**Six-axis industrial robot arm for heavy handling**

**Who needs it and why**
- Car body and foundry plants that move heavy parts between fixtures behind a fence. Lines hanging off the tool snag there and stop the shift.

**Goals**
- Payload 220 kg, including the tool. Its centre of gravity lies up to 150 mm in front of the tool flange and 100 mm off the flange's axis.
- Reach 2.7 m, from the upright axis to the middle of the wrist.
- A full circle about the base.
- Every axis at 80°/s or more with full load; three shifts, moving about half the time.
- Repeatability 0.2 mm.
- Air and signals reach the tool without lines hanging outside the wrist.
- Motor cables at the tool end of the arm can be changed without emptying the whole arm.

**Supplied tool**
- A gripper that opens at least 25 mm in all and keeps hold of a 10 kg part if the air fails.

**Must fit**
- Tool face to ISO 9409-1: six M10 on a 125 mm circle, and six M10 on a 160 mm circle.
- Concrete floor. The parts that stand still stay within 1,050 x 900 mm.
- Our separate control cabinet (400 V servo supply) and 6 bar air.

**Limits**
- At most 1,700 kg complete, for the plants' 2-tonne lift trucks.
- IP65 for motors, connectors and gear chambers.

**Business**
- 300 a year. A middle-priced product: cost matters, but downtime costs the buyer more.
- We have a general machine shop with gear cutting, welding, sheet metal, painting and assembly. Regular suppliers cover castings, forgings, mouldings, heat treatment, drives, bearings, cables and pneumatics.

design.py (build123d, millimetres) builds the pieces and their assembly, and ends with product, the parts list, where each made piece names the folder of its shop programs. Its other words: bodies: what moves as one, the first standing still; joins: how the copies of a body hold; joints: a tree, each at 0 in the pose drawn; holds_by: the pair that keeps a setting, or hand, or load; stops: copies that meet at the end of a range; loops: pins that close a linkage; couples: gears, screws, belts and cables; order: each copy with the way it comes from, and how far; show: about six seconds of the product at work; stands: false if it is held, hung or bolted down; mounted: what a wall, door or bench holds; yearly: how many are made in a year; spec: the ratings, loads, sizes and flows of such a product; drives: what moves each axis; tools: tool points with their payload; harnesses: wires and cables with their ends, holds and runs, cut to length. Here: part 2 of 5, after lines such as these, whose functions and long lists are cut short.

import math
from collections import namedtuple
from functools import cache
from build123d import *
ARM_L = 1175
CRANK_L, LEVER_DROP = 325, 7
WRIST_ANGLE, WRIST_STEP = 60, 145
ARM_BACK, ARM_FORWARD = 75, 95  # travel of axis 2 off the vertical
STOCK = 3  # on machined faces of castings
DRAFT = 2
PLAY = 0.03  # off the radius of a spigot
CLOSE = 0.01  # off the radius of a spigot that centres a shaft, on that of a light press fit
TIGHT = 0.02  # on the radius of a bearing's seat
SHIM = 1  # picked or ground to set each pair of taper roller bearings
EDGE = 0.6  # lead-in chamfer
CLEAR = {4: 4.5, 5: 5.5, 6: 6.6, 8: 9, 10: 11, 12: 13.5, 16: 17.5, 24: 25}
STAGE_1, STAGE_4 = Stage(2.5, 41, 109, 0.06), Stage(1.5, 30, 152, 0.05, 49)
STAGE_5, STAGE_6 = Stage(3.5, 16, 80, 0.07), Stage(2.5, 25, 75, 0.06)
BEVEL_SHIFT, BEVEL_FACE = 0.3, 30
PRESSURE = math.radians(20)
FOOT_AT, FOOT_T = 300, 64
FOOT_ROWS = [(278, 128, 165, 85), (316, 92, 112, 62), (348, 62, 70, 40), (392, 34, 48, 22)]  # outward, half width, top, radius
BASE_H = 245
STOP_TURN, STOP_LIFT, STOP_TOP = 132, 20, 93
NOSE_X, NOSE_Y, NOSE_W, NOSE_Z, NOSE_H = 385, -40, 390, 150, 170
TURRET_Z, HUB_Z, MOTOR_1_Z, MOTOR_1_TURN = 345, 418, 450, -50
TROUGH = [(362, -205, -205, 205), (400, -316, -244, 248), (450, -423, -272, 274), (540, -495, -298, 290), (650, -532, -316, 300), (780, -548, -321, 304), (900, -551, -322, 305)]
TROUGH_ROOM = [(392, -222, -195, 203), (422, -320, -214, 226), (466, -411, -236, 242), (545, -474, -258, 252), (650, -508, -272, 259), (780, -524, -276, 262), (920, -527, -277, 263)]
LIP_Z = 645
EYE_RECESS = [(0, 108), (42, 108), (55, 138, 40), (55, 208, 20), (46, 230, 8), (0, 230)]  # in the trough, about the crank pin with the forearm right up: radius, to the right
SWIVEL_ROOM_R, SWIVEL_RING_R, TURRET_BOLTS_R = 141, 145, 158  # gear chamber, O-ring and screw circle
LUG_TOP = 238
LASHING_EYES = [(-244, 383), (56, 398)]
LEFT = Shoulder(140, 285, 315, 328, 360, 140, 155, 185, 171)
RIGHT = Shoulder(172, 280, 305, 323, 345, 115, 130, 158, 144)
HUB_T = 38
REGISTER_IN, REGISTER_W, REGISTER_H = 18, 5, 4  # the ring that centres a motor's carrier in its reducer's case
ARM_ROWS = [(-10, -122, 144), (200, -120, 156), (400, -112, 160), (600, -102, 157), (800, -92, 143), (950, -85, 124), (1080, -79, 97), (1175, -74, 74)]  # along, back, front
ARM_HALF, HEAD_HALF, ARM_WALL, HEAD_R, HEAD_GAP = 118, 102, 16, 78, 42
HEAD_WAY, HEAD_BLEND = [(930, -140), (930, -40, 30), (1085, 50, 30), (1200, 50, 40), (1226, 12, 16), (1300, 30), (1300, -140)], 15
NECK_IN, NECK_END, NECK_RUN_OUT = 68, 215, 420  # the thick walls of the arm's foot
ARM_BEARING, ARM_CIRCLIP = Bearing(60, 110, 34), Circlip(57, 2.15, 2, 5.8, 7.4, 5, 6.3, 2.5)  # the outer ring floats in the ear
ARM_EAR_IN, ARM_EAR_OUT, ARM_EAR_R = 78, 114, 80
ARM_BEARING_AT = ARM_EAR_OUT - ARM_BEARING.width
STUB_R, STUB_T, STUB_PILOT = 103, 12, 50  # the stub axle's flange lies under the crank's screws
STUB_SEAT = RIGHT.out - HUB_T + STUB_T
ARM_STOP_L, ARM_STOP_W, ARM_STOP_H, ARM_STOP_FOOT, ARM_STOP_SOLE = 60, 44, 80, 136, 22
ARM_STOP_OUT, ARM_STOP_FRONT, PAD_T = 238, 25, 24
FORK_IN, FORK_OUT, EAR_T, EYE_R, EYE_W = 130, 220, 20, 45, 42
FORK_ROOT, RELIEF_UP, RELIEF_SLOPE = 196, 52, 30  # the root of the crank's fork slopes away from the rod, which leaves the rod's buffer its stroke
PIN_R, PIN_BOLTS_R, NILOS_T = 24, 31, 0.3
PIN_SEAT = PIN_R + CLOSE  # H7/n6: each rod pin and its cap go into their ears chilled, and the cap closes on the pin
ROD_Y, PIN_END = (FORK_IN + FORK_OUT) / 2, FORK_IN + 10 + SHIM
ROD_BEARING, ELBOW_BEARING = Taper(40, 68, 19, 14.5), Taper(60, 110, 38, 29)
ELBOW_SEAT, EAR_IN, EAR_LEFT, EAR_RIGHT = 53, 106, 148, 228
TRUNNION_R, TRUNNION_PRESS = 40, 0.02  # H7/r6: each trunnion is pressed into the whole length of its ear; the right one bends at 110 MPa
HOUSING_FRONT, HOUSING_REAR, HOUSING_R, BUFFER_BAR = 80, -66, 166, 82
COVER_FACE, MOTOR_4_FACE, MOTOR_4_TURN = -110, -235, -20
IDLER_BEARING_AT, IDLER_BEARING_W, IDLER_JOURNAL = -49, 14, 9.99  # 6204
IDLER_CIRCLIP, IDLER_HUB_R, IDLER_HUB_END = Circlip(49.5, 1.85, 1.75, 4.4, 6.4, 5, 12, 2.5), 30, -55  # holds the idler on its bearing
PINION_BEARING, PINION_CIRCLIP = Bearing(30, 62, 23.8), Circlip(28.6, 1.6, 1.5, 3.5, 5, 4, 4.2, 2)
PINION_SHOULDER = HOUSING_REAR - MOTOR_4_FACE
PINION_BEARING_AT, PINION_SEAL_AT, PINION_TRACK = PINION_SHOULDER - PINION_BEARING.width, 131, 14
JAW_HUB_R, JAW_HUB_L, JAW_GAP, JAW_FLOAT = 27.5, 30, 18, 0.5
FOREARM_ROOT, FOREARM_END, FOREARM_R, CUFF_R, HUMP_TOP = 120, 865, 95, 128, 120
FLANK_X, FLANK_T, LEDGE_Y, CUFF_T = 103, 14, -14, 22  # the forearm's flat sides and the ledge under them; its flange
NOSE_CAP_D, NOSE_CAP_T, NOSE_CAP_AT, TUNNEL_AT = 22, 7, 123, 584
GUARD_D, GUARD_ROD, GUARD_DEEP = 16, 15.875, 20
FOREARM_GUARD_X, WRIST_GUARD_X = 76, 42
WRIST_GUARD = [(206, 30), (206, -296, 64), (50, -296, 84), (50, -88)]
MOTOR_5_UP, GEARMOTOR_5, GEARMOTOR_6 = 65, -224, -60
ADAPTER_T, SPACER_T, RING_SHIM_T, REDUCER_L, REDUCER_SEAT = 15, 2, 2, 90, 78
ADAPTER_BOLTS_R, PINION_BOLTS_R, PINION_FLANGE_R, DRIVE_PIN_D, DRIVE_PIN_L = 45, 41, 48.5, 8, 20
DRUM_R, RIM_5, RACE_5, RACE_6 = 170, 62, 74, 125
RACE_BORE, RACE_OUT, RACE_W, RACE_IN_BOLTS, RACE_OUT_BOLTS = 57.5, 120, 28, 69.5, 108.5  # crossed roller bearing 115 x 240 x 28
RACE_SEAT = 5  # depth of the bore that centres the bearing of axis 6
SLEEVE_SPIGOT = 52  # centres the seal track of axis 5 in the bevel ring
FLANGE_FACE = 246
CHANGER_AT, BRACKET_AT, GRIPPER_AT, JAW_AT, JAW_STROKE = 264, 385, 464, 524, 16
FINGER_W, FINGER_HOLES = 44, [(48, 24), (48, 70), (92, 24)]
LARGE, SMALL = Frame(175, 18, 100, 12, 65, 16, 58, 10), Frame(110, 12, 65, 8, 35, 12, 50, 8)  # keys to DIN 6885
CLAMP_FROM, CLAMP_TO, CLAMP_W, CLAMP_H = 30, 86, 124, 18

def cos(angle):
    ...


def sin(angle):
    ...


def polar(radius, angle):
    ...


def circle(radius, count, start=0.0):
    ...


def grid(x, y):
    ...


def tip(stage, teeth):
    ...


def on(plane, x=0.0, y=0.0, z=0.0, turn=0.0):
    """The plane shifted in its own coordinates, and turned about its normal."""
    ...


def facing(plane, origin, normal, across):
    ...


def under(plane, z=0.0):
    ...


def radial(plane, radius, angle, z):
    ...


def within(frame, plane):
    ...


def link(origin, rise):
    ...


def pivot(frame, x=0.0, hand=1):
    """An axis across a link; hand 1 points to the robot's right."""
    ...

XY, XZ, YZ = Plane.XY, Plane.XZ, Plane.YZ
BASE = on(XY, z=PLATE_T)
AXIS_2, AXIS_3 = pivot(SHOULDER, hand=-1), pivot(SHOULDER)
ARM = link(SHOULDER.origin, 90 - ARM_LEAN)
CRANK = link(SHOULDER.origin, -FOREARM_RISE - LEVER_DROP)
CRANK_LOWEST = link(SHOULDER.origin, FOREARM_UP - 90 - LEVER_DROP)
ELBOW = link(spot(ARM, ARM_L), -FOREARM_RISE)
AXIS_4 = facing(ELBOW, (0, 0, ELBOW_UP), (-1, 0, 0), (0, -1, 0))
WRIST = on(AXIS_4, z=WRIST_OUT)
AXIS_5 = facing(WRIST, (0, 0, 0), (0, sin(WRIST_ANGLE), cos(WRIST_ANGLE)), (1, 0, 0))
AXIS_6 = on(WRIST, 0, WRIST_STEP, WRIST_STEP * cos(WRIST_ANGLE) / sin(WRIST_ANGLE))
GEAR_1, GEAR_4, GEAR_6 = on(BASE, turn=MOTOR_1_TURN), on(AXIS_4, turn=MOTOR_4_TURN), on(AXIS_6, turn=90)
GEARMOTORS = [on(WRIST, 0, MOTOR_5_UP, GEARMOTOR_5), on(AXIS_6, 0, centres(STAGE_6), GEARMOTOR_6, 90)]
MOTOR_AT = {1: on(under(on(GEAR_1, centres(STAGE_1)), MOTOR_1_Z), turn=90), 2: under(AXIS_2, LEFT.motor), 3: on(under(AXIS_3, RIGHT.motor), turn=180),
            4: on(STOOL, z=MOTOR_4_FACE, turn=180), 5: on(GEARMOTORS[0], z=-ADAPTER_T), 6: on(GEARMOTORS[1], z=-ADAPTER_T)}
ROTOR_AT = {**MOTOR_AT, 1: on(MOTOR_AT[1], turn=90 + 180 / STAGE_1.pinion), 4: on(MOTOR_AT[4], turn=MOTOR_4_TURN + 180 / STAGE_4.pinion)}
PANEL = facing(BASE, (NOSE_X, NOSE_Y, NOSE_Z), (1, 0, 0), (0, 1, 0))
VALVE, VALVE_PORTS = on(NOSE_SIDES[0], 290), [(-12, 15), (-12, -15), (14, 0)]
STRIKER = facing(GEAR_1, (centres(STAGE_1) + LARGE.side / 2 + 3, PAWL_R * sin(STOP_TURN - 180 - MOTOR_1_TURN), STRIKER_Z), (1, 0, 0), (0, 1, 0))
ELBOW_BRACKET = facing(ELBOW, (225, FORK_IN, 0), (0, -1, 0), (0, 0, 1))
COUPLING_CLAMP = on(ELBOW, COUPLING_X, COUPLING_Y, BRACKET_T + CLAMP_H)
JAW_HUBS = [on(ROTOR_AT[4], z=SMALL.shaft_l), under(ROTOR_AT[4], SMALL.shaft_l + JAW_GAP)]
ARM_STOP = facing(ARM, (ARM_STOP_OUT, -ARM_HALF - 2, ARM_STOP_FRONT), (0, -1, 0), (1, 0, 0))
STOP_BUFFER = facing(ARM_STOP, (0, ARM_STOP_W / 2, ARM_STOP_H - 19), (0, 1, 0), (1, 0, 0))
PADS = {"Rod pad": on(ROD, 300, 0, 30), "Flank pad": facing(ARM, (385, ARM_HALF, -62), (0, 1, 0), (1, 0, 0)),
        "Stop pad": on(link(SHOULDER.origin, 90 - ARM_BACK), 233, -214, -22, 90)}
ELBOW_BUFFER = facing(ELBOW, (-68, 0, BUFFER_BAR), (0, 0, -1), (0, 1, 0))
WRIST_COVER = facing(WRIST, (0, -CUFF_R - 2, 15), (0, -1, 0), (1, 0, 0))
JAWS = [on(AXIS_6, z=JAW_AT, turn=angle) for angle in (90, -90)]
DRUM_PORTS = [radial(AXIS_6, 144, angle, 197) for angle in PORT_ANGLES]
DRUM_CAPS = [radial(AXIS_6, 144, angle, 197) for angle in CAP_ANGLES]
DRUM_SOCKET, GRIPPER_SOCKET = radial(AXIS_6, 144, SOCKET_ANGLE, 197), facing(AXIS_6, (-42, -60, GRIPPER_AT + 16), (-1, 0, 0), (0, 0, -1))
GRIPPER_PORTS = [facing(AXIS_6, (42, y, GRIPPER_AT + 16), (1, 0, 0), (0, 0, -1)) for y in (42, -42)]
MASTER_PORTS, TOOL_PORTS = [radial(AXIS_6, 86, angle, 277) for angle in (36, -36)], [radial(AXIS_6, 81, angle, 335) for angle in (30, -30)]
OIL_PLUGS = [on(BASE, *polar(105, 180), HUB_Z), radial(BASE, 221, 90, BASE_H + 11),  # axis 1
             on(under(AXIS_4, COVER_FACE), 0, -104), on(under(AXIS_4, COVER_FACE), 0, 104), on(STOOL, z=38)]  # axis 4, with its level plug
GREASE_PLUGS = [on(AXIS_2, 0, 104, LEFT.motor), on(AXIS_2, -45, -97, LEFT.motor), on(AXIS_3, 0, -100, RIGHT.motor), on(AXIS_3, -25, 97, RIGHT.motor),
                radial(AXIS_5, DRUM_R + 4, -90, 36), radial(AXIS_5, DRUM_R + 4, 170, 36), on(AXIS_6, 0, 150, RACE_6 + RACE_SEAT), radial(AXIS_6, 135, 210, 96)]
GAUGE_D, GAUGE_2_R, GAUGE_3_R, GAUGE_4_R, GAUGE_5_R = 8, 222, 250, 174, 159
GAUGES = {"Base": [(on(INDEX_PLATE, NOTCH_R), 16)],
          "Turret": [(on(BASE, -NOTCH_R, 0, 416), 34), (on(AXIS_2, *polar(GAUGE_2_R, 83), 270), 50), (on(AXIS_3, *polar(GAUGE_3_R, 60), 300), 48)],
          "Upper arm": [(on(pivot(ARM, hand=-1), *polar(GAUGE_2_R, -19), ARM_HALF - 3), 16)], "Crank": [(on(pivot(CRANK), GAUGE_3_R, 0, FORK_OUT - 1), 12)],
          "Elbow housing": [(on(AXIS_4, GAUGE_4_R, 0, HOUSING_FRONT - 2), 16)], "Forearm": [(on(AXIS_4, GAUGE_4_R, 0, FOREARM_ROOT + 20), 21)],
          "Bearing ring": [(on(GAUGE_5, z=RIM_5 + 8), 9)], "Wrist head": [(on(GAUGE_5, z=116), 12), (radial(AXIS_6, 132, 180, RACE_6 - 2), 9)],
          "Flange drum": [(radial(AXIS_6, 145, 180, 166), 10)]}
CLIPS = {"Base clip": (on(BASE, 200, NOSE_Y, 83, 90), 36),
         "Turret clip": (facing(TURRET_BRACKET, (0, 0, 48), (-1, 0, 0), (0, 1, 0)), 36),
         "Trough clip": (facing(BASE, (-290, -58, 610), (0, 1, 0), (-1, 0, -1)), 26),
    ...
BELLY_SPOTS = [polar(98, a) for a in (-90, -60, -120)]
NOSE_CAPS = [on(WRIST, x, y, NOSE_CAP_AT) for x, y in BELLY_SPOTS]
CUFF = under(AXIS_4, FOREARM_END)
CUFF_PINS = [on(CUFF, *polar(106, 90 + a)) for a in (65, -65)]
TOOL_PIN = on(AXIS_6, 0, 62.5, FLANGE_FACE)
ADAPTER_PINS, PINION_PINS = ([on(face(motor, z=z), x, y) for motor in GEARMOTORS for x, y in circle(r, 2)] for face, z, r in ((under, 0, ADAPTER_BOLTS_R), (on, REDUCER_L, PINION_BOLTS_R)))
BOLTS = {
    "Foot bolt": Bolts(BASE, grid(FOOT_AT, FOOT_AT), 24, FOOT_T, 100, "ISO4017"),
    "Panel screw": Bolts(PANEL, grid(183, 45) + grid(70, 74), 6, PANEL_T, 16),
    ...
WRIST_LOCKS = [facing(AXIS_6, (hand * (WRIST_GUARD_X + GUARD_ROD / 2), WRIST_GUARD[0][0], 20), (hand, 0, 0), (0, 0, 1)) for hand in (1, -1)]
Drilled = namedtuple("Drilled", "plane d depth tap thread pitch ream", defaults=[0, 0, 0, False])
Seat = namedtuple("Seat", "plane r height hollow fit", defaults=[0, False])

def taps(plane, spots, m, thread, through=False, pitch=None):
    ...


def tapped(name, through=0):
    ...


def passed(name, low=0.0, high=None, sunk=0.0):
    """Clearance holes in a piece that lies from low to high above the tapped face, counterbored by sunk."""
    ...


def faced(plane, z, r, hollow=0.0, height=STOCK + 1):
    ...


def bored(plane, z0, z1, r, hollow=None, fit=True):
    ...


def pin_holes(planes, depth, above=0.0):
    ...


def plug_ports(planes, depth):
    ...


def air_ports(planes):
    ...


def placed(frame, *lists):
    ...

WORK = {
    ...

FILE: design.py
    "Wrist housing": placed(WRIST, faced(CUFF, 0, 165, 50), faced(under(GEARMOTORS[0]), -SPACER_T, 57, 46), [Seat(on(under(GEARMOTORS[0], SPACER_T), x, y), 15, STOCK + 1) for x, y in circle(60, 4, 45)],
                            bored(under(GEARMOTORS[0]), -REDUCER_SEAT, -SPACER_T, 54), faced(AXIS_5, RIM_5, 176, 138), bored(AXIS_5, 50, RIM_5, 148), bored(AXIS_5, -10, 5, 60, 50), faced(WRIST_COVER, 0, 76, 42),
                            *map(tapped, ("Cuff screw", "Rim screw", "Wrist cover screw", "Bend motor screw")), [Drilled(p, 10, 12, ream=True) for p in CUFF_PINS], plug_ports(GREASE_PLUGS[4:6], 30),
                            [Drilled(on(CUFF, x, -y), CLEAR[10], CUFF_T) for x, y in BELLY_SPOTS], [Drilled(p, NOSE_CAP_D, 20, ream=True) for p in NOSE_CAPS]),
    "Bearing ring": placed(AXIS_5, passed("Rim screw"), tapped("Bend outer screw", 18)),
    "Bevel ring": placed(AXIS_5, passed("Bend inner screw", RACE_W + RING_SHIM_T, 60)),
    "Wrist sleeve": placed(AXIS_5, passed("Bend inner screw", 60)),
    "Bevel pinion": placed(GEARMOTORS[0], passed("Bevel pinion screw"), pin_holes(PINION_PINS[:2], 10, 10)),
    "Twist pinion": placed(GEARMOTORS[1], passed("Twist pinion screw"), pin_holes(PINION_PINS[2:], 10, 10)),
    "Adapter plate": placed(GEARMOTORS[1], passed("Twist adapter screw", sunk=9), pin_holes(ADAPTER_PINS[2:], ADAPTER_T, ADAPTER_T), passed("Twist motor screw", 0, ADAPTER_T), bored(under(GEARMOTORS[1]), -0.5, ADAPTER_T, SMALL.spigot, 0)),
    "Wrist head": placed(AXIS_6, faced(under(AXIS_5), -RACE_5 - RACE_W, 86, 42), bored(under(AXIS_5), -108, -RACE_5 - RACE_W, RACE_BORE, 42),
                         faced(AXIS_6, RACE_6 + RACE_SEAT, 176, 92), bored(AXIS_6, RACE_6, RACE_6 + RACE_SEAT, RACE_OUT, 92), bored(AXIS_6, 68, RACE_6, 99, fit=False), bored(AXIS_6, 54, 69, 60, 48),
                         faced(under(GEARMOTORS[1]), 0, 60, 46), *[faced(on(under(GEARMOTORS[1]), x, y), 0, 28) for x, y in grid(32.5, 32.5)], bored(under(GEARMOTORS[1]), -REDUCER_SEAT, 0, 54),
                         tapped("Bend inner screw"), tapped("Twist outer screw"), tapped("Twist short screw"), tapped("Twist motor screw"), plug_ports(GREASE_PLUGS[6:7], 25), [Drilled(GREASE_PLUGS[7], 10.5, 38, 12, 14, 1.5)], tapped("Wrist clip screw"),
                         [Drilled(facing(AXIS_6, (hand * WRIST_GUARD_X, y, z - GUARD_DEEP), (0, 0, -1), (1, 0, 0)), GUARD_D, GUARD_DEEP) for hand in (1, -1) for y, z in (WRIST_GUARD[0], WRIST_GUARD[-1])],
                         *[taps(on(p, z=11), [(0, 0)], 6, 13, True) for p in WRIST_LOCKS]),
    "Twist gear": placed(GEAR_6, tapped("Twist inner screw")),
    "Output body": placed(AXIS_6, passed("Twist inner screw"), tapped("Bushing screw"), tapped("Flange screw"), [Seat(radial(AXIS_6, 80, 60 * k, 195), 20, 25) for k in range(6)]),
    # ISO 9409-1-125-6-M10, and the bolt circle of ISO 9409-1-160-6-M10
    "Tool flange": placed(AXIS_6, passed("Flange screw", sunk=9), passed("Drum screw"), tapped("Changer screw", 20), taps(on(AXIS_6, z=FLANGE_FACE), circle(80, 6), 10, 23, True), [Drilled(TOOL_PIN, 10, 12, ream=True)]),
    "Flange drum": placed(AXIS_6, tapped("Drum screw", 14), [Seat(p, 11, 2) for p in DRUM_PORTS], [Seat(p, 16, 2) for p in (*DRUM_CAPS, DRUM_SOCKET)],
                          *[taps(p, [(0, 0)], 14, 9, True, 1) for p in DRUM_PORTS], *[taps(p, [(0, 0)], 20, 9, True, 1.5) for p in (*DRUM_CAPS, DRUM_SOCKET)]),
    "Tool adapter": placed(AXIS_6, passed("Changer screw", 0, CHANGER_AT - FLANGE_FACE), [Drilled(under(TOOL_PIN), 10, CHANGER_AT - FLANGE_FACE, ream=True)]),
    "Tool bracket": placed(AXIS_6, passed("Tool bracket screw"), tapped("Gripper screw")),
    "Finger": placed(JAWS[0], passed("Upper finger screw", high=BOLTS["Upper finger screw"].grip, sunk=17), [Drilled(facing(JAWS[0], (x, -FINGER_W / 2, z), (0, -1, 0), (1, 0, 0)), 8, FINGER_W) for x, z in FINGER_HOLES]),
    # bought units
    "Motor 1 rotor": placed(ROTOR_AT[1], tapped("Swivel pinion screw")),
    "Coupling hub": placed(JAW_HUBS[0], taps(radial(JAW_HUBS[0], JAW_HUB_R, 0, -JAW_HUB_L / 2), [(0, 0)], 6, 13, True)),
    "Swivel reducer case": placed(BASE, passed("Base ring screw"), [Seat(on(BASE, x, y, 300), 15, 40) for x, y in circle(211, 24, 7.5)], [Drilled(on(OIL_PLUGS[1], z=1), 10.5, 47, 12, 15, 1.5)]),
    "Swivel reducer carrier": placed(BASE, tapped("Turret screw")),
    "Swivel reducer input": placed(BASE, tapped("Swivel gear screw", 13)),
    "Left reducer case": placed(AXIS_2, passed("Left carrier screw")),
    "Left reducer carrier": placed(AXIS_2, passed("Arm screw", sunk=18)),
    "Right reducer case": placed(AXIS_3, passed("Right carrier screw")),
    "Right reducer carrier": placed(AXIS_3, tapped("Crank screw")),
    "Roll reducer case": placed(AXIS_4, passed("Roll case screw", sunk=12)),
    "Roll reducer carrier": placed(AXIS_4, tapped("Forearm screw")),
    "Roll reducer input": placed(AXIS_4, tapped("Roll gear screw", 12)),
    "Wrist reducer case": placed(GEARMOTORS[0], tapped("Bend adapter screw"), pin_holes(ADAPTER_PINS[:2], 12)),
    "Wrist reducer carrier": placed(GEARMOTORS[0], tapped("Bevel pinion screw"), pin_holes(PINION_PINS[:2], 12)),
    "Cross roller outer ring": placed(on(AXIS_5, z=RACE_5), passed("Bend outer screw", sunk=9)),
    "Cross roller inner ring": placed(on(AXIS_5, z=RACE_5), passed("Bend inner screw", 0, RACE_W)),
    "Changer master": placed(AXIS_6, passed("Changer screw", sunk=120), air_ports(MASTER_PORTS), [Drilled(under(TOOL_PIN, CHANGER_AT - FLANGE_FACE), 10, 14)]),
    "Changer tool side": placed(AXIS_6, passed("Changer screw", sunk=120), tapped("Tool bracket screw"), air_ports(TOOL_PORTS), [Drilled(radial(AXIS_6, 81, 30 * k + 15, z), 9, 5) for k in range(12) for z in (320, 350)]),
    "Gripper body": placed(AXIS_6, passed("Gripper screw", sunk=20), air_ports(GRIPPER_PORTS), taps(GRIPPER_SOCKET, [(0, 0)], 20, 12, True, 1.5),
                           [Drilled(on(radial(AXIS_6, 56, angle, JAW_AT + 41), x, y), 8, 3) for angle in (0, 180) for x, y in grid(12, 12)]),
    "Gripper jaw": placed(JAWS[0], tapped("Upper finger screw")),
    "Valve": placed(VALVE, passed("Valve screw", sunk=8)),
    "Buffer pad": placed(PADS["Rod pad"], passed("Rod pad screw", sunk=15)),
    "Elbow buffer": placed(ELBOW_BUFFER, passed("Elbow buffer screw", sunk=11)),
    "Stop buffer": placed(STOP_BUFFER, passed("Stop buffer screw", sunk=15)),
}
GAUGED = {"Base": BASE, "Turret": BASE, "Upper arm": ARM, "Crank": CRANK, "Elbow housing": ELBOW, "Forearm": AXIS_4, "Bearing ring": AXIS_5, "Wrist head": AXIS_6, "Flange drum": AXIS_6}
WORK |= {name: WORK[name] + placed(frame, [Drilled(plane, GAUGE_D, depth, ream=True) for plane, depth in GAUGES[name]]) for name, frame in GAUGED.items()}

# ================================================================ turned sections: radius, height
BEVEL_CONE = math.degrees(math.atan2(sin(WRIST_ANGLE), STAGE_5.wheel / STAGE_5.pinion - cos(WRIST_ANGLE)))
BEVEL_L = STAGE_5.module * STAGE_5.pinion / 2 / sin(BEVEL_CONE)
RING_APEX = MOTOR_5_UP / sin(WRIST_ANGLE)
PINION_APEX = RING_APEX * cos(WRIST_ANGLE) - GEARMOTOR_5
ELBOW_JOURNAL, ROD_JOURNAL = ELBOW_BEARING.bore / 2 - 0.01, ROD_BEARING.bore / 2 - 0.01  # g6: the cones slide on, to be set
EYE_FACES = (ROD_Y - EYE_W / 2 - NILOS_T, ROD_Y + EYE_W / 2 + NILOS_T)


def carrier_section(s, boss):
    ring, foot = s.r_case - REGISTER_IN, s.case - REGISTER_H
    return [(28, s.case), (ring - REGISTER_W, s.case), (ring - REGISTER_W, foot), (ring - CLOSE, foot), (ring - CLOSE, s.case), (s.r_flange - 0.5, s.case), (s.r_flange - 0.5, s.rim),
            (boss, s.rim), (boss, s.motor), (LARGE.spigot, s.motor), (LARGE.spigot, s.motor - 6), (36, s.motor - 6), (36, s.motor - 20), (28, s.motor - 20)]


def trunnion_section(ear, cap):
    journal, shoulder = ELBOW_JOURNAL, ELBOW_SEAT + ELBOW_BEARING.width
    return [(0, ELBOW_SEAT), (journal, ELBOW_SEAT), (journal, shoulder), (TRUNNION_R + TRUNNION_PRESS, shoulder), (TRUNNION_R + TRUNNION_PRESS, ear), (72, ear), *[(r, ear + z) for r, z in cap]]


STUB_JOURNAL, PINION_JOURNAL = ARM_BEARING.bore / 2 + CLOSE, PINION_BEARING.bore / 2 + 0.006  # m5 and k5
PINION_END, PINION_COLLAR = SMALL.shaft_l + JAW_GAP + 0.5, SMALL.shaft_l + JAW_GAP + JAW_HUB_L
PINION_FOOT = [(0, REDUCER_L - 4), (20 - CLOSE, REDUCER_L - 4), (20 - CLOSE, REDUCER_L), (PINION_FLANGE_R, REDUCER_L), (PINION_FLANGE_R, REDUCER_L + 10)]
GROOVES = {"Stub axle": (ARM_CIRCLIP, ARM_BEARING_AT), "Roll pinion": (PINION_CIRCLIP, PINION_BEARING_AT)}  # the circlip, and the face that it holds
BORE_GROOVES = {"Roll idler": (IDLER_CIRCLIP, IDLER_BEARING_AT)}
SECTIONS = {
    "Stop spacer": [(8.75, 0), (15, 0), (15, STOP_LIFT), (8.75, STOP_LIFT)],
    "Swivel gear": [(65, 360), (90, 360), (90, 357), (tip(STAGE_1, STAGE_1.wheel), 357), (tip(STAGE_1, STAGE_1.wheel), 387), (105, 387), (100, 374), (65, 374)],
    "Swivel pinion": [(LARGE.shaft, 6), (30, 6), (30, 61), (tip(STAGE_1, STAGE_1.pinion), 61), (tip(STAGE_1, STAGE_1.pinion), 91), (21, 91), (21, 60), (LARGE.shaft, 60)],
    "Swivel sleeve": [(50, 211), (53, 205), (55 - PLAY, 205), (55 - PLAY, HUB_Z - 7), (72, HUB_Z - 7), (72, HUB_Z - 2), (53, HUB_Z - 2), (50, HUB_Z - 6)],
    "Left carrier": carrier_section(LEFT, 159),
    "Right carrier": carrier_section(RIGHT, 132),
    "Hub cover": [(0, 16), (80, 16), (80, 0), (98, 0), (98, 17), (124.5, 17), (124.5, 20), (0, 20)],
    "Stub axle": [(0, ARM_BEARING_AT - 8), (STUB_JOURNAL, ARM_BEARING_AT - 8), (STUB_JOURNAL, ARM_EAR_OUT), (36, ARM_EAR_OUT), (36, ARM_EAR_OUT + 2), (70, 124), (72, STUB_SEAT - STUB_T), (STUB_R, STUB_SEAT - STUB_T), (STUB_R, STUB_SEAT),
                  (STUB_PILOT - CLOSE, STUB_SEAT), (STUB_PILOT - CLOSE, RIGHT.out - 4), (0, RIGHT.out - 4)],
    "Rod pin": [(0, PIN_END), (ROD_JOURNAL, PIN_END), (ROD_JOURNAL, EYE_FACES[1]), (PIN_SEAT, EYE_FACES[1]), (PIN_SEAT, FORK_OUT), (38, FORK_OUT), (38, FORK_OUT + 6), (0, FORK_OUT + 6)],
    "Pin cap": [(6.75, FORK_IN - 4), (PIN_SEAT, FORK_IN - 4), (PIN_SEAT, EYE_FACES[0]), (ROD_BEARING.bore / 2, EYE_FACES[0]), (ROD_BEARING.bore / 2, PIN_END - SHIM), (6.75, PIN_END - SHIM)],
    "Left trunnion": trunnion_section(EAR_LEFT, [(72, 19), (70, 21), (65, 21), (65, 11), (62.5, 11), (62.5, 8), (0, 8)]),
    "Right trunnion": trunnion_section(EAR_RIGHT + SHIM, [(72, 12), (51, 12), (50, 38), (46, 42), (0, 42)]),
    "Roll gear": [(44, -46), (100, -46), (103, -52), (tip(STAGE_4, STAGE_4.wheel), -52), (tip(STAGE_4, STAGE_4.wheel), -29), (70, -29), (70, -32), (44, -32)],
    "Roll pinion": [(0, PINION_END), (SMALL.shaft, PINION_END), (SMALL.shaft, PINION_COLLAR), (PINION_TRACK, PINION_COLLAR), (PINION_TRACK, 140), (PINION_JOURNAL, 140), (PINION_JOURNAL, PINION_SHOULDER), (18, PINION_SHOULDER),
                    (18, 183), (tip(STAGE_4, STAGE_4.pinion), 183), (tip(STAGE_4, STAGE_4.pinion), 204), (0, 204)],
    "Roll idler": [(23.5 - TIGHT / 2, IDLER_HUB_END), (IDLER_HUB_R, IDLER_HUB_END), (IDLER_HUB_R, -52), (tip(STAGE_4, STAGE_4.idler), -52), (tip(STAGE_4, STAGE_4.idler), -32),
                   (21, -32), (21, IDLER_BEARING_AT + IDLER_BEARING_W), (23.5 - TIGHT / 2, IDLER_BEARING_AT + IDLER_BEARING_W)],
    "Idler pin": [(0, HOUSING_REAR - 10), (IDLER_JOURNAL, HOUSING_REAR - 10), (IDLER_JOURNAL, HOUSING_REAR), (13, HOUSING_REAR), (13, IDLER_BEARING_AT), (IDLER_JOURNAL, IDLER_BEARING_AT), (IDLER_JOURNAL, -35.5), (0, -35.5)],
    "Roll sleeve": [(36, -106), (39, COVER_FACE), (55 - PLAY, COVER_FACE), (55 - PLAY, -106), (40, -106), (40, FOREARM_ROOT + 4), (36, FOREARM_ROOT + 4)],
    "Entry tube": [(39, -118), (68, -118), (69, -198), (71, -200), (75, -200), (75, -118), (93, -118), (93, COVER_FACE), (39, COVER_FACE)],
    "Bearing ring": [(96, 56), (148 - 2 * PLAY, 56), (148 - 2 * PLAY, RIM_5), (DRUM_R, RIM_5), (DRUM_R, RIM_5 + 8), (151, RIM_5 + 8), (151, 88), (146, 101), (RACE_OUT, 101), (RACE_OUT, RACE_5), (96, RACE_5)],
    "Bevel ring": [(45, 47), (SLEEVE_SPIGOT, 47), (SLEEVE_SPIGOT, 42), (111, 42), (111, 34.5), (139, 24.4), (143, 24.4), (143, 52), (82, 52), (82, RACE_5 - RING_SHIM_T), (RACE_BORE - 0.01, RACE_5 - RING_SHIM_T), (RACE_BORE - 0.01, 107), (48, 107), (45, 102)],
    "Wrist sleeve": [(45, -10), (47, -14), (49, -14), (50, -11), (50, 38), (80, 38), (80, 42), (SLEEVE_SPIGOT - 0.02, 42), (SLEEVE_SPIGOT - 0.02, 46), (45, 46)],
    "Bevel pinion": [*PINION_FOOT, (22, 100), (22, 115), (32.45, 115), (32.5, 115.05), (32.5, 117), (26, 146), (0, 146)],
    "Twist pinion": [*PINION_FOOT, (24, 100), (24, 131), (tip(STAGE_6, STAGE_6.pinion), 131), (tip(STAGE_6, STAGE_6.pinion), 162), (0, 162)],
    "Twist gear": [(44, 55), (47, 51), (49, 51), (50, 54), (50, 72), (tip(STAGE_6, STAGE_6.wheel), 72), (tip(STAGE_6, STAGE_6.wheel), 101), (82, 101), (82, RACE_6), (RACE_BORE - 0.01, RACE_6), (RACE_BORE - 0.01, 133), (44, 133)],
    "Output body": [(43, 145), (RACE_BORE - 0.01, 145), (RACE_BORE - 0.01, 153), (82, 153), (82, 156), (104, 156), (104, 226), (87, 226), (87, 167), (43, 167)],
    "Tool flange": [(0, 226), (72, 226), (72, 223), (87 - 2 * PLAY, 223), (87 - 2 * PLAY, 226), (104, 226), (104, 236), (119, 236), (119, FLANGE_FACE), (40, FLANGE_FACE), (40, 238), (0, 238)],
    "Flange drum": [(136, 156), (145, 156), (145, 232), (141, 236), (104.2, 236), (104.2, 222), (136, 222)],
    "Tool adapter": [(25, 240), (40 - PLAY, 240), (40 - PLAY, FLANGE_FACE), (102, FLANGE_FACE), (102, CHANGER_AT), (40, CHANGER_AT), (40, CHANGER_AT - 6), (25, CHANGER_AT - 6)],  # ISO 9409-1-125 on both faces
    "Tool bracket": [(25, BRACKET_AT - 4), (40 - PLAY, BRACKET_AT - 4), (40 - PLAY, BRACKET_AT), (86, BRACKET_AT), (86, BRACKET_AT + 14), (62, BRACKET_AT + 14), (62, GRIPPER_AT), (25, GRIPPER_AT)],
}
TEETH = {"Swivel gear": (STAGE_1, STAGE_1.wheel), "Swivel pinion": (STAGE_1, STAGE_1.pinion), "Roll gear": (STAGE_4, STAGE_4.wheel),
         "Roll pinion": (STAGE_4, STAGE_4.pinion), "Roll idler": (STAGE_4, STAGE_4.idler), "Twist gear": (STAGE_6, STAGE_6.wheel), "Twist pinion": (STAGE_6, STAGE_6.pinion)}
# Angle brackets: length of the foot, height of the upright, and the upright's two edges
BRACKETS = {"Turret bracket": (90, 62, -28, 42), "Elbow bracket": (54, 200, -150, 28)}
BRACKET_CHEEK = [(18, 28), (78, 28, 8), (78, -50, 20), (40, -150, 8), (18, -150)]
TONGUE_END, TONGUE_AT = tuple(within(ELBOW_BRACKET, on(COUPLING_CLAMP, CLAMP_TO)).origin)[1:]
BRACKET_TONGUE = [(-150, TONGUE_AT + CLAMP_W / 2), (TONGUE_END, TONGUE_AT + CLAMP_W / 2, 6), (TONGUE_END, TONGUE_AT - CLAMP_W / 2, 6), (-150, TONGUE_AT - CLAMP_W / 2)]
BRACKET_HALF = 28


# ================================================================ features
def outline(corners):
    """A face from its corners; a third number rounds that corner."""
    with BuildSketch() as sketch:
        with BuildLine():
            Polyline(*[c[:2] for c in corners], close=True)
        make_face()
        for radius in dict.fromkeys(c[2] for c in corners if len(c) == 3):
            vertices = sketch.vertices()
            fillet([min(vertices, key=lambda v: math.dist((v.X, v.Y), c[:2])) for c in corners if radius in c[2:]], radius)
    return sketch.sketch.face()


def box(x0, y0, x1, y1, radius=0):
    return [(x, y, radius) if radius else (x, y) for x, y in ((x0, y0), (x1, y0), (x1, y1), (x0, y1))]


def square(side, radius):
    return box(-side / 2, -side / 2, side / 2, side / 2, radius)


def winding(corners):
    return 1 if sum(a[0] * b[1] - a[1] * b[0] for a, b in zip(corners, corners[1:] + corners[:1])) > 0 else -1


def mirrored(side):
    return side + [(-x, *rest) for x, *rest in side[::-1]]


def broken(corners):
    """A turned section with a chamfer on each square outside corner."""
    points = [Vector(c) for c in corners]
    result = []
    for a, b, c in zip(points[-1:] + points, points, points[1:] + points[:1]):
        into, out = (b - a).normalized(), (c - b).normalized()
        outside = b.X > 0 and into.cross(out).Z * winding(corners) > 0.9
        result += [b - into * EDGE, b + out * EDGE] if outside else [b]
    return [(round(p.X, 3), round(p.Y, 3)) for p in result]


def turn(corners, plane=XY, mode=Mode.ADD):
    """Revolves a section of radii and heights about the plane's normal."""
    return revolve(plane.location * (XZ * outline(corners)), Axis(plane.origin, plane.z_dir), mode=mode)


def slab(corners, z0, z1, plane=XY, draft=0, edge=0, mode=Mode.ADD):
    """Extrudes an outline from z0 to z1, drafted toward z1 and with its edge rounded there."""
    start = on(plane, z=z0) if z1 > z0 else under(plane, z0)
    corners = [(x, y if z1 > z0 else -y, *radius) for x, y, *radius in corners]
    with BuildPart() as block:
        extrude(outline(corners[::winding(corners)]), abs(z1 - z0), taper=draft)
        if edge:
            fillet(block.faces().sort_by(Axis.Z)[-1].edges(), edge)
    add(start.location * block.part, mode=mode)


def blend(part, radius):
    """Fillets the seam that the last feature made."""
    fillet(part.edges(Select.NEW), radius)


def cutter(cut):
    if isinstance(cut, Seat):
        mouth = [(cut.r, cut.height - EDGE), (cut.r + EDGE, cut.height)] if cut.fit else [(cut.r, cut.height)]
        section = [(0, 0), (cut.r, 0), *mouth, (0, cut.height)]
    elif cut.tap and cut.depth > cut.thread:
        section = [(0, -cut.depth), (cut.d / 2, -cut.depth), (cut.d / 2, -cut.thread), (cut.tap / 2, -cut.thread), (cut.tap / 2, 0), (0, 0)]
    else:
        section = box(0, -cut.depth, (cut.tap or cut.d) / 2, 0)
    return cut.plane.location * Solid.revolve(Face(Wire.make_polygon([(r, 0, z) for r, z in section])), 360, Axis.Z)


def machine(name):
    """Cuts a piece's large seats, then its small ones, then its holes and its circlip's groove."""
    cuts = WORK.get(name, [])
    seats = [c for c in cuts if isinstance(c, Seat)]
    for group in [c for c in seats if c.r > 100], [c for c in seats if c.r <= 100], [c for c in cuts if isinstance(c, Drilled)]:
        if group:
            add([cutter(c) for c in group], mode=Mode.SUBTRACT)
    if name in GROOVES:
        ring, z = GROOVES[name]
        turn(box(ring.groove / 2, z - ring.slot, ring.groove, z), mode=Mode.SUBTRACT)
    if name in BORE_GROOVES:
        ring, z = BORE_GROOVES[name]
        turn(box(0, z - ring.slot, ring.groove / 2, z), mode=Mode.SUBTRACT)


def finished(name, casting):
    with BuildPart() as piece:
        add(casting)
        machine(name)
    return piece.part


def turned(name, section=None):
    with BuildPart() as piece:
        turn(broken(section or SECTIONS[name]))
        machine(name)
    return piece.part


def keyway(frame, z0, z1, mode=Mode.SUBTRACT):
    slab(box(0, -frame.key / 2, frame.shaft + (3.3 if mode == Mode.SUBTRACT else 3), frame.key / 2), z0, z1, mode=mode)


# ================================================================ gears
def flank(stage, teeth, shift=0.0, count=10, addendum=1.0):
    """One side of a tooth gap that lies on +x, from the root to the tip."""
    module, pitch = stage.module, stage.module * teeth / 2
    base, root, top = pitch * math.cos(PRESSURE), pitch - (1.25 - shift) * module, pitch + (addendum + shift) * module
    half = (math.pi * module / 2 + stage.thinning - 2 * shift * module * math.tan(PRESSURE)) / 2 / pitch - math.tan(PRESSURE) + PRESSURE
    points = []
    for k in range(count):
        radius = root + (top - root) * k / (count - 1)
        roll = math.acos(min(base / radius, 1))
        points.append(polar(radius, math.degrees(half + math.tan(roll) - roll)))
    return points


def tooth_gap(side):
    other = [(x, -y) for x, y in side]
    with BuildSketch() as gap:
        with BuildLine():
            Spline(*side)
            Polyline(side[-1], (side[-1][0] + 4, 0), other[-1])
            Spline(*other)
            Line(other[0], side[0])
        make_face()
    return gap.sketch.face()


def toothed_span(name):
    heights = [z for r, z in SECTIONS[name] if r == tip(*TEETH[name])]
    return min(heights), max(heights)

def spur_gear(name, frame=None):
    """A turned wheel with a rim of involute teeth; one tooth lies on +x."""
    (stage, teeth), (z0, z1) = TEETH[name], toothed_span(name)
    rim = tip(stage, teeth) - 2.5 * stage.module
    side = [Vector(p) for p in flank(stage, teeth, count=10 if teeth < 40 else 5)]
    sides = [[Vector(p.X, hand * p.Y, z0).rotate(Axis.Z, 360 * (k + 0.5) / teeth) for p in side[::hand]] for k in range(teeth) for hand in (-1, 1)]
    edges = [edge for a, b in zip(sides, sides[1:] + sides[:1]) for edge in (Edge.make_spline(a), Edge.make_line(a[-1], b[0]))]
    toothed = Face(Wire(edges), [Wire.make_circle(rim - 2, on(XY, z=z0))])
    with BuildPart() as gear:
        turn(broken([(min(r, rim) if z0 <= z <= z1 else r, z) for r, z in SECTIONS[name]]))
        machine(name)
        if frame:
            keyway(frame, 0, frame.shaft_l + 2)
        extrude(toothed, z1 - z0, dir=(0, 0, 1))
    return gear.part


def bevel_flank(pinion, count):
    """A bevel gap's side at the outer cone distance: height over the pitch cone, half width."""
    module = STAGE_5.module
    if pinion:
        teeth = STAGE_5.pinion / cos(BEVEL_CONE)
        return [(x - module * teeth / 2, y) for x, y in flank(STAGE_5, teeth, BEVEL_SHIFT, count, 1.1)]
    pitch = module * STAGE_5.wheel / 2 / cos(WRIST_ANGLE + BEVEL_CONE)
    half = (math.pi * module / 2 + STAGE_5.thinning + 2 * BEVEL_SHIFT * module * math.tan(PRESSURE)) / 2 / pitch + math.tan(PRESSURE) - PRESSURE
    radii = [pitch + (1.2 + BEVEL_SHIFT - 2.7 * k / (count - 1)) * module for k in range(count)]
    rolls = [math.acos(pitch * math.cos(PRESSURE) / radius) for radius in radii]
    return [(pitch - x, y) for x, y in (polar(radius, math.degrees(half - math.tan(roll) + roll)) for radius, roll in zip(radii, rolls))]


def bevel_plane(pinion, distance):
    """Square to the pitch cone's line at that distance from the apex; x points to the teeth's tips."""
    cone, apex, sense = (BEVEL_CONE, PINION_APEX, 1) if pinion else (WRIST_ANGLE + BEVEL_CONE, RING_APEX, -1)
    return Plane((distance * sin(cone), 0, apex - distance * cos(cone)), (sense * cos(cone), 0, sense * sin(cone)), (sin(cone), 0, -cos(cone)))


BEVEL_ENDS = (BEVEL_L - BEVEL_FACE - 3, BEVEL_L + 6)


def bevel_gear(name, pinion):
    teeth = STAGE_5.pinion if pinion else STAGE_5.wheel
    ends = [bevel_plane(pinion, d) * tooth_gap([(x * d / BEVEL_L, y * d / BEVEL_L) for x, y in bevel_flank(pinion, 10 if pinion else 3)]) for d in BEVEL_ENDS]
    gap = Solid.make_loft([end.outer_wire() for end in ends], ruled=True)
    with BuildPart() as gear:
        add(turned(name))
        add([Rot(0, 0, 360 * (k + 0.5 * pinion) / teeth) * gap for k in range(teeth)], mode=Mode.SUBTRACT)
    return gear.part


# ================================================================ castings, with their stock
@cache
def base_casting():
    nose, reach = within(BASE, PANEL), math.hypot(FOOT_AT, FOOT_AT)
    with BuildPart() as foot:
        slab([(270, -150), (345, -72, 110), (reach + 50, -38, 44), (reach + 50, 38, 44), (345, 72, 110), (270, 150)], 5, 52, XY, DRAFT, 9)
    with BuildPart() as rib:
        loft([on(YZ, z=x) * outline(mirrored([(half, 12), (half * 0.8, top, radius)])) for x, half, top, radius in FOOT_ROWS])
    with BuildPart() as boss:
        turn([(0, -STOCK), (42, -STOCK), (43, 6), (30, 50), (26, FOOT_T + STOCK), (0, FOOT_T + STOCK)], on(XY, reach))
    with BuildPart() as core:
        turn([(0, 0), (303, 0), (284, 165, 30), (179, 206), (178, 260), (0, 260)])
        slab(box(22 - NOSE_W / 2, 18 - NOSE_H / 2, NOSE_W / 2 - 22, NOSE_H / 2 - 20, 12), -135, 1, nose)
        slab(box(22 - NOSE_W / 2, 18 - NOSE_H / 2, NOSE_W / 2 - 22, 25, 12), -260, -135, nose)
    with BuildPart() as base:
        turn([(0, 5), (336, 5), (335, 24, 8), (323, 40, 20), (306, 200, 12), (230, 238, 6), (229, BASE_H + STOCK), (0, BASE_H + STOCK)])
        for feature, radius in ((foot, 10), (rib, 10), (boss, 5)):
            with PolarLocations(0, 4, 45):
                add(feature.part)
            blend(base, radius)
        slab(box(-NOSE_W / 2, -NOSE_H / 2, NOSE_W / 2, NOSE_H / 2, 16), -200, 0, nose)
        add(core.part, mode=Mode.SUBTRACT)
        slab(box(184, NOSE_Y - 30, 320, NOSE_Y + 48, 12), NOSE_Z - NOSE_H / 2, 83)  # shelf for the cable clip
    return base.part


def trough(rows, rear, radii):
    sections = [Pos(0, 0, z) * outline([(front, left, radii[0]), (-110, left, 60), (260, -rear), (260, rear), (-110, right, 60), (front, right, radii[1])]) for z, front, left, right in rows]
    loft(sections)


@cache
def turret_casting():
    left, right, motor = (within(BASE, p) for p in (AXIS_2, AXIS_3, under(MOTOR_AT[1])))
    with BuildPart() as room:
        trough(TROUGH_ROOM, 125, (60, 30))
        slab([(-300, 400), (-300, 740), (-222, 740), (-110, 400)], -300, -274, YZ, mode=Mode.SUBTRACT)  # rib under the left cheek
        slab([(300, 500), (300, 760), (232, 760), (232, 600, 100), (252, 500)], -560, -450, YZ, mode=Mode.SUBTRACT)  # post under the right cheek
        slab([(-402, 380), (-335, 625, 12), (-268, 640, 12), (-250, 380)], 58, 80, XZ, mode=Mode.SUBTRACT)  # rib for the cable clip
    with BuildPart() as hubs:
        turn([(0, TURRET_Z - 5), (183, TURRET_Z - 5), (186, TURRET_Z + 2), (256, TURRET_Z + 2, 4), (255, 378, 6), (180, 378, 8), (176, HUB_Z, 6), (0, HUB_Z)])
        slab(square(LARGE.side + 4, 20), 350 - MOTOR_1_Z, STOCK, motor)
        slab(box(-58, -38, 58, 38, 6), -12, 0, within(BASE, STRIKER))  # seat of the striker
        turn([(0, 222), (184, 222, 6), (186, 250, 5), (206, 250, 8), (203, 335 + STOCK), (0, 335 + STOCK)], left)
        turn([(0, 228), (168, 228, 14), (166, 312 + STOCK), (0, 312 + STOCK)], right)
    with BuildPart() as lugs:
        # lashing eyes
        slab([(-120, 364), (-262, 364, 18), (-262, 402, 18), (-120, 392)], 170, 254, XZ, edge=4)
        slab([(-240, 440), (-270, 444, 4), (-304, 540, 200), (-320, 640), (-280, 640), (-266, 540)], -372, -360, YZ)
        turn([(0, 215), (18, 215), (17, 272, 3), (0, 272)], on(XZ, *LASHING_EYES[1]))
        slab(box(8, 175, 48, LUG_TOP, 6), 226, 270, left)  # zero lug of axis 2
        slab(box(150, -16, 192, 16, 6), 262, 308, on(right, turn=-142), edge=3)  # horn of the right cheek
        # forward stop with its web, and rear stop
        face = ARM_STOP_FRONT + ARM_STOP_W / 2 + PAD_T + 1
        slab([(140, face), (262, face, 5), (256, face + 30, 8), (132, face + 60)], 168, 302, on(left, turn=90 + ARM_FORWARD))
        slab([(-130, -116), (-232, -118), (-104, -232)], 174, 204, left)
        slab([(150, -100), (258, -48, 6), (258, -22), (150, -22)], 162, 290, on(left, turn=90 - ARM_BACK))
    with BuildPart() as cores:
        for axis, s, inner in ((left, LEFT, 250), (right, RIGHT, 228)):
            turn([(0, 160), (s.r_case + 3, 160), (s.r_case + 3, inner), (s.r_case - STOCK, inner), (s.r_case - STOCK, s.seat + STOCK), (s.r_flange - STOCK, s.seat + STOCK), (s.r_flange - STOCK, 360), (0, 360)], axis)
        slab(box(-178, 424, -124, 516, 20), -400, 400, XZ)  # ways for the motor cables
        slab(square(LARGE.side + 25, 30), STOCK, 300, motor)
        turn([(0, 330), (SWIVEL_ROOM_R - STOCK, 330), (SWIVEL_ROOM_R - STOCK, 398), (52, 398), (52, 430), (0, 430)])
        turn(box(0, 356 - MOTOR_1_Z, LARGE.spigot - STOCK, 10), motor)
    with BuildPart() as turret:
        trough(TROUGH, 165, (62, 80))
        slab([(-600, 364), (128, 364), (128, 402), (-262, 880), (-470, 880), (-560, 700), (-600, 700)], -400, 400, XZ, mode=Mode.INTERSECT)
        add(room.part, mode=Mode.SUBTRACT)
        slab(box(-166, LIP_Z, 240, 1000, 35), -700, -420, YZ, mode=Mode.SUBTRACT)
        slab(box(-100, FORK_IN, 140, ROD_Y + 38), 455, 700, mode=Mode.SUBTRACT)  # room for the rod
        turn(EYE_RECESS, within(BASE, pivot(CRANK_LOWEST, CRANK_L)), Mode.SUBTRACT)
        slab(box(-12, -14, 30, 14, 8), -45, 0, within(BASE, CLIPS["Floor clip"][0]), DRAFT)  # post for the clip that keeps the cables of motor 3 under the rod
        add(hubs.part)
        # lifting horn of the left cheek
        slab([(-160, 110), (-152, 196, 7), (-128, 192, 7), (-60, 185)], 268, 318, left)
        blend(turret, 5)
        # frame of the fork-lift pocket
        slab([(-112, 366), (-112, 535, 10), (-37, 592, 10), (76, 410, 10), (66, 366)], 215, 268, XZ, edge=5)
        blend(turret, 5)
        slab(box(-24, 370, 62, 404), 192, 225, XZ)
        slab([(-84, 400, 8), (-84, 508, 8), (-24, 508, 8), (20, 400, 8)], 150, 330, XZ, mode=Mode.SUBTRACT)
        add(lugs.part)
        add(cores.part, mode=Mode.SUBTRACT)
    return turret.part


@cache
def carrier_casting(s):
    with BuildPart() as carrier:
        turn([(0, s.case - STOCK), (s.r_flange + STOCK + 1, s.case - STOCK), (s.r_flange + STOCK, s.rim + STOCK), (0, s.rim + STOCK)])
        ring, face = s.r_case - REGISTER_IN + STOCK, s.case - STOCK
        turn([(ring - REGISTER_W - 2 * STOCK - 1, face), (ring - REGISTER_W - 2 * STOCK, face - REGISTER_H), (ring, face - REGISTER_H), (ring + 1, face)])
        if s is LEFT:
            slab([(-138, 70, 14), (-78, 128, 20), (84, 128, 20), (152, 20, 20), (104, -112, 30), (-96, -112, 30), (-104, 36, 20)], s.rim, s.motor + STOCK, draft=DRAFT)
            turn([(0, s.rim), (15, s.rim), (13, s.motor - 8, 4), (0, s.motor - 8)], on(XY, -100, 102))
        else:
            turn([(0, s.rim), (130, s.rim), (127, s.motor + STOCK), (0, s.motor + STOCK)])
    return carrier.part


def arm_half(x):
    return ARM_HALF + (HEAD_HALF - 4 - ARM_HALF) * x / ARM_L


def arm_section(x, back, front, wall=0):
    half, low, high, radius = arm_half(x) - wall, back + wall, front - wall, 24 - wall * 0.75
    return on(YZ, z=x) * outline([(-half, low + 7, radius), (0, low, 400), (half, low + 7, radius), (half, high - 7, radius), (0, high, 400), (-half, high - 7, radius)])


@cache
def arm_casting():
    with BuildPart() as room:
        loft([arm_section(x - 1, back, front, ARM_WALL) for x, back, front in ARM_ROWS[:-1]] + [arm_section(1140, -76, 83, ARM_WALL)])
        slab([(-20, -NECK_IN), (NECK_END + 90, -NECK_IN, 60), (NECK_RUN_OUT, -104), (NECK_RUN_OUT, -130), (-20, -130)], -170, 170, mode=Mode.SUBTRACT)
        for near, thick, far in ((112, 124, 152), (-86, -86, -104)):  # front and back wall of the foot
            slab([(-20, near), (NECK_END, thick, 200), (NECK_RUN_OUT, far), (NECK_RUN_OUT, 1.5 * far), (-20, 1.5 * far)], -130, 130, XZ, mode=Mode.SUBTRACT)
        slab([(1000, 100), (1150, 32), (1150, 100)], -130, 130, XZ, mode=Mode.SUBTRACT)  # the front wall thickens into the head's bridge
    with BuildPart() as mouth:
        slab([(-60, 200), (52, 200), (62, 128, 10), (140, 70, 110), (140, -60, 60), (200, -110), (200, -170), (-60, -170)], -150, 92, XZ)
        slab([(-40, -100), (40, -NECK_IN, 60), (300, -NECK_IN), (300, -100)], -200, 220, mode=Mode.SUBTRACT)
    with BuildPart() as ear:
        slab([(-36, 68), (66, 128), (330, 140), (330, -100), (190, -96), (-8, -76)], -ARM_EAR_IN - 6, 1 - ARM_EAR_OUT, XZ)
        slab([(-90, ARM_EAR_IN), (110, ARM_EAR_IN), (330, 102), (150, ARM_EAR_OUT), (-90, ARM_EAR_OUT)], -140, 140, mode=Mode.INTERSECT)
        turn([(0, ARM_EAR_IN), (ARM_EAR_R, ARM_EAR_IN, 4), (ARM_EAR_R, ARM_EAR_OUT + STOCK), (0, ARM_EAR_OUT + STOCK)], pivot(XY))
        turn(box(0, 0, ARM_BEARING.outside / 2 - STOCK, ARM_HALF), pivot(XY), Mode.SUBTRACT)
    with BuildPart() as arm:
        loft([arm_section(*row) for row in ARM_ROWS])
        add(room.part, mode=Mode.SUBTRACT)
        # the scoop in the left flank
        floor = Plane((460, 7 - arm_half(460), -40), (1, (arm_half(0) - arm_half(1)), 0), (arm_half(0) - arm_half(1), -1, -0.052))
        loft([on(floor, z=z) * outline([(-135 - 2 * z, 150), (2 - z, -1.5 * z, 14), (540 + 5 * z, 34 - 1.2 * z, 14), (540 + 5 * z, 150)]) for z in (0, 12)], mode=Mode.SUBTRACT)
        add(mouth.part, mode=Mode.SUBTRACT)
        add(ear.part)
        slab([(60, -100), (60, -138), (150, -138, 20), (196, -110), (196, -100)], -92, 122)
        turn([(60, LEFT.out - HUB_T), (120, LEFT.out - HUB_T), (120, 90), (153, 90, 4), (151, LEFT.out + 5 + STOCK), (LEFT.r_out - STOCK, LEFT.out + 5 + STOCK), (LEFT.r_out - STOCK - 1, LEFT.out + STOCK), (62, LEFT.out + STOCK)], XZ)
        turn([(0, NECK_IN - 1), (127, NECK_IN - 1), (126, LEFT.out - HUB_T), (60, LEFT.out - HUB_T), (62, LEFT.out + STOCK), (0, LEFT.out + STOCK)], XZ, Mode.SUBTRACT)
        turn([(0, -HEAD_HALF - STOCK), (HEAD_R - 2, -HEAD_HALF - STOCK), (HEAD_R, 0), (HEAD_R - 2, HEAD_HALF + STOCK), (0, HEAD_HALF + STOCK)], on(XZ, ARM_L))
        for hand in (1, -1):
            slab(HEAD_WAY, 0, hand * HEAD_GAP, XZ, edge=HEAD_BLEND, mode=Mode.SUBTRACT)
        turn(box(0, -120, 48, 120), on(XZ, ARM_L), Mode.SUBTRACT)
        slab(box(-34, -72, 34, 72, 8), -12, STOCK, within(ARM, ARM_STOP), DRAFT)
        blend(arm, 6)
        slab(box(-54, -26, 54, 26, 8), -14, 0, within(ARM, PADS["Flank pad"]), DRAFT)
        for name in ("Foot clip", "Head clip"):  # posts for the cable clips
            post = within(ARM, CLIPS[name][0])
            slab(box(-14, -11, 36, 11, 8), -post.origin.Y - arm_half(post.origin.X) + 10, 0, post)
            blend(arm, 6)
    return arm.part


def fork_ears(pin):
    turn([(0, FORK_OUT - 4), (40, FORK_OUT - 4), (39, FORK_OUT + STOCK), (0, FORK_OUT + STOCK)], pin)
    turn(box(0, FORK_IN - 5, PIN_R - STOCK, FORK_OUT + 5), pin, Mode.SUBTRACT)


@cache
def crank_casting():
    hub, middle = pivot(XY), ROD_Y - 15
    with BuildPart() as crank:
        web = [(40, -112), (215, -54, 200), (CRANK_L + EYE_R, -EYE_R, 44), (CRANK_L + EYE_R, EYE_R, 44), (215, 54, 200), (40, 112)]
        slab(web, middle, FORK_IN, hub, DRAFT, 5)
        slab(web, middle, FORK_OUT - 1, hub, DRAFT, 4)
        slab([(0, RIGHT.out + 2), (140, RIGHT.out + 2, 30), (215, FORK_OUT + 4), (0, FORK_OUT + 4)], -150, 150, mode=Mode.SUBTRACT)
        turn([(0, FORK_IN), (127, FORK_IN, 5), (128, middle), (127, RIGHT.out + 5 + STOCK), (RIGHT.r_out - STOCK, RIGHT.out + 5 + STOCK), (RIGHT.r_out - STOCK - 1, RIGHT.out + STOCK), (0, RIGHT.out + STOCK)], hub)
        blend(crank, 5)
        turn([(0, 120), (STUB_R - 1, 120), (STUB_R - 2, STUB_SEAT - STOCK), (STUB_PILOT - 2, STUB_SEAT - STOCK), (STUB_PILOT - STOCK, middle), (STUB_PILOT - 1, 200), (0, 200)], hub, Mode.SUBTRACT)
        for root in (on(XY, FORK_ROOT), link((FORK_ROOT, 0, RELIEF_UP), 90 - RELIEF_SLOPE)):
            slab(box(0, FORK_IN + EAR_T, CRANK_L, FORK_OUT - EAR_T, 12), -150, 150, root, mode=Mode.SUBTRACT)
        fork_ears(on(hub, CRANK_L))
    return crank.part


@cache
def rod_casting():
    blade = [(-EYE_R, -42, 40), (110, -52, 200), (380, -124, 250), (690, -116, 300), (ARM_L + EYE_R, -38, 40), (ARM_L + EYE_R, 46, 40), (900, 16, 600), (480, 18, 300), (300, 26, 300), (110, 22, 200), (-EYE_R, 48, 40)]
    belly = [(105, -20, 12), (150, -70, 30), (378, -129, 250), (715, -122, 6), (722, -104, 4), (520, 22, 20), (400, 30, 200), (190, 30, 30)]
    with BuildPart() as rod:
        for hand in (1, -1):
            slab(blade, 0, hand * 19, XZ, DRAFT, 5)
            slab(belly, 0, hand * 31, XZ, DRAFT, 4)
        for x in (0, ARM_L):
            reach = EYE_W / 2 + STOCK
            turn([(0, -reach), (EYE_R + 4, -reach), (EYE_R + 5, 0), (EYE_R + 4, reach), (0, reach)], on(XZ, x))
            turn([(0, -reach), (31, -reach), (30, 0), (31, reach), (0, reach)], on(XZ, x), Mode.SUBTRACT)
    return rod.part


def pear(z, large, out, small, saddle=140):
    """A section round axis 4 and the smaller circle of its pinion, with a saddle between them."""
    far, near = large + saddle, small + saddle
    x = (far**2 - near**2 + out**2) / (2 * out)
    y = math.sqrt(far**2 - x**2)
    a, b, c, d = x * large / far, y * large / far, out + (x - out) * small / near, y * small / near
    with BuildSketch(on(XY, z=z, turn=MOTOR_4_TURN)) as section:
        with BuildLine():
            ThreePointArc((a, b), (-large, 0), (a, -b))
            RadiusArc((a, -b), (c, -d), saddle)
            ThreePointArc((c, -d), (out + small, 0), (c, d))
            RadiusArc((c, d), (a, b), saddle)
        make_face()
    return section.sketch.face()
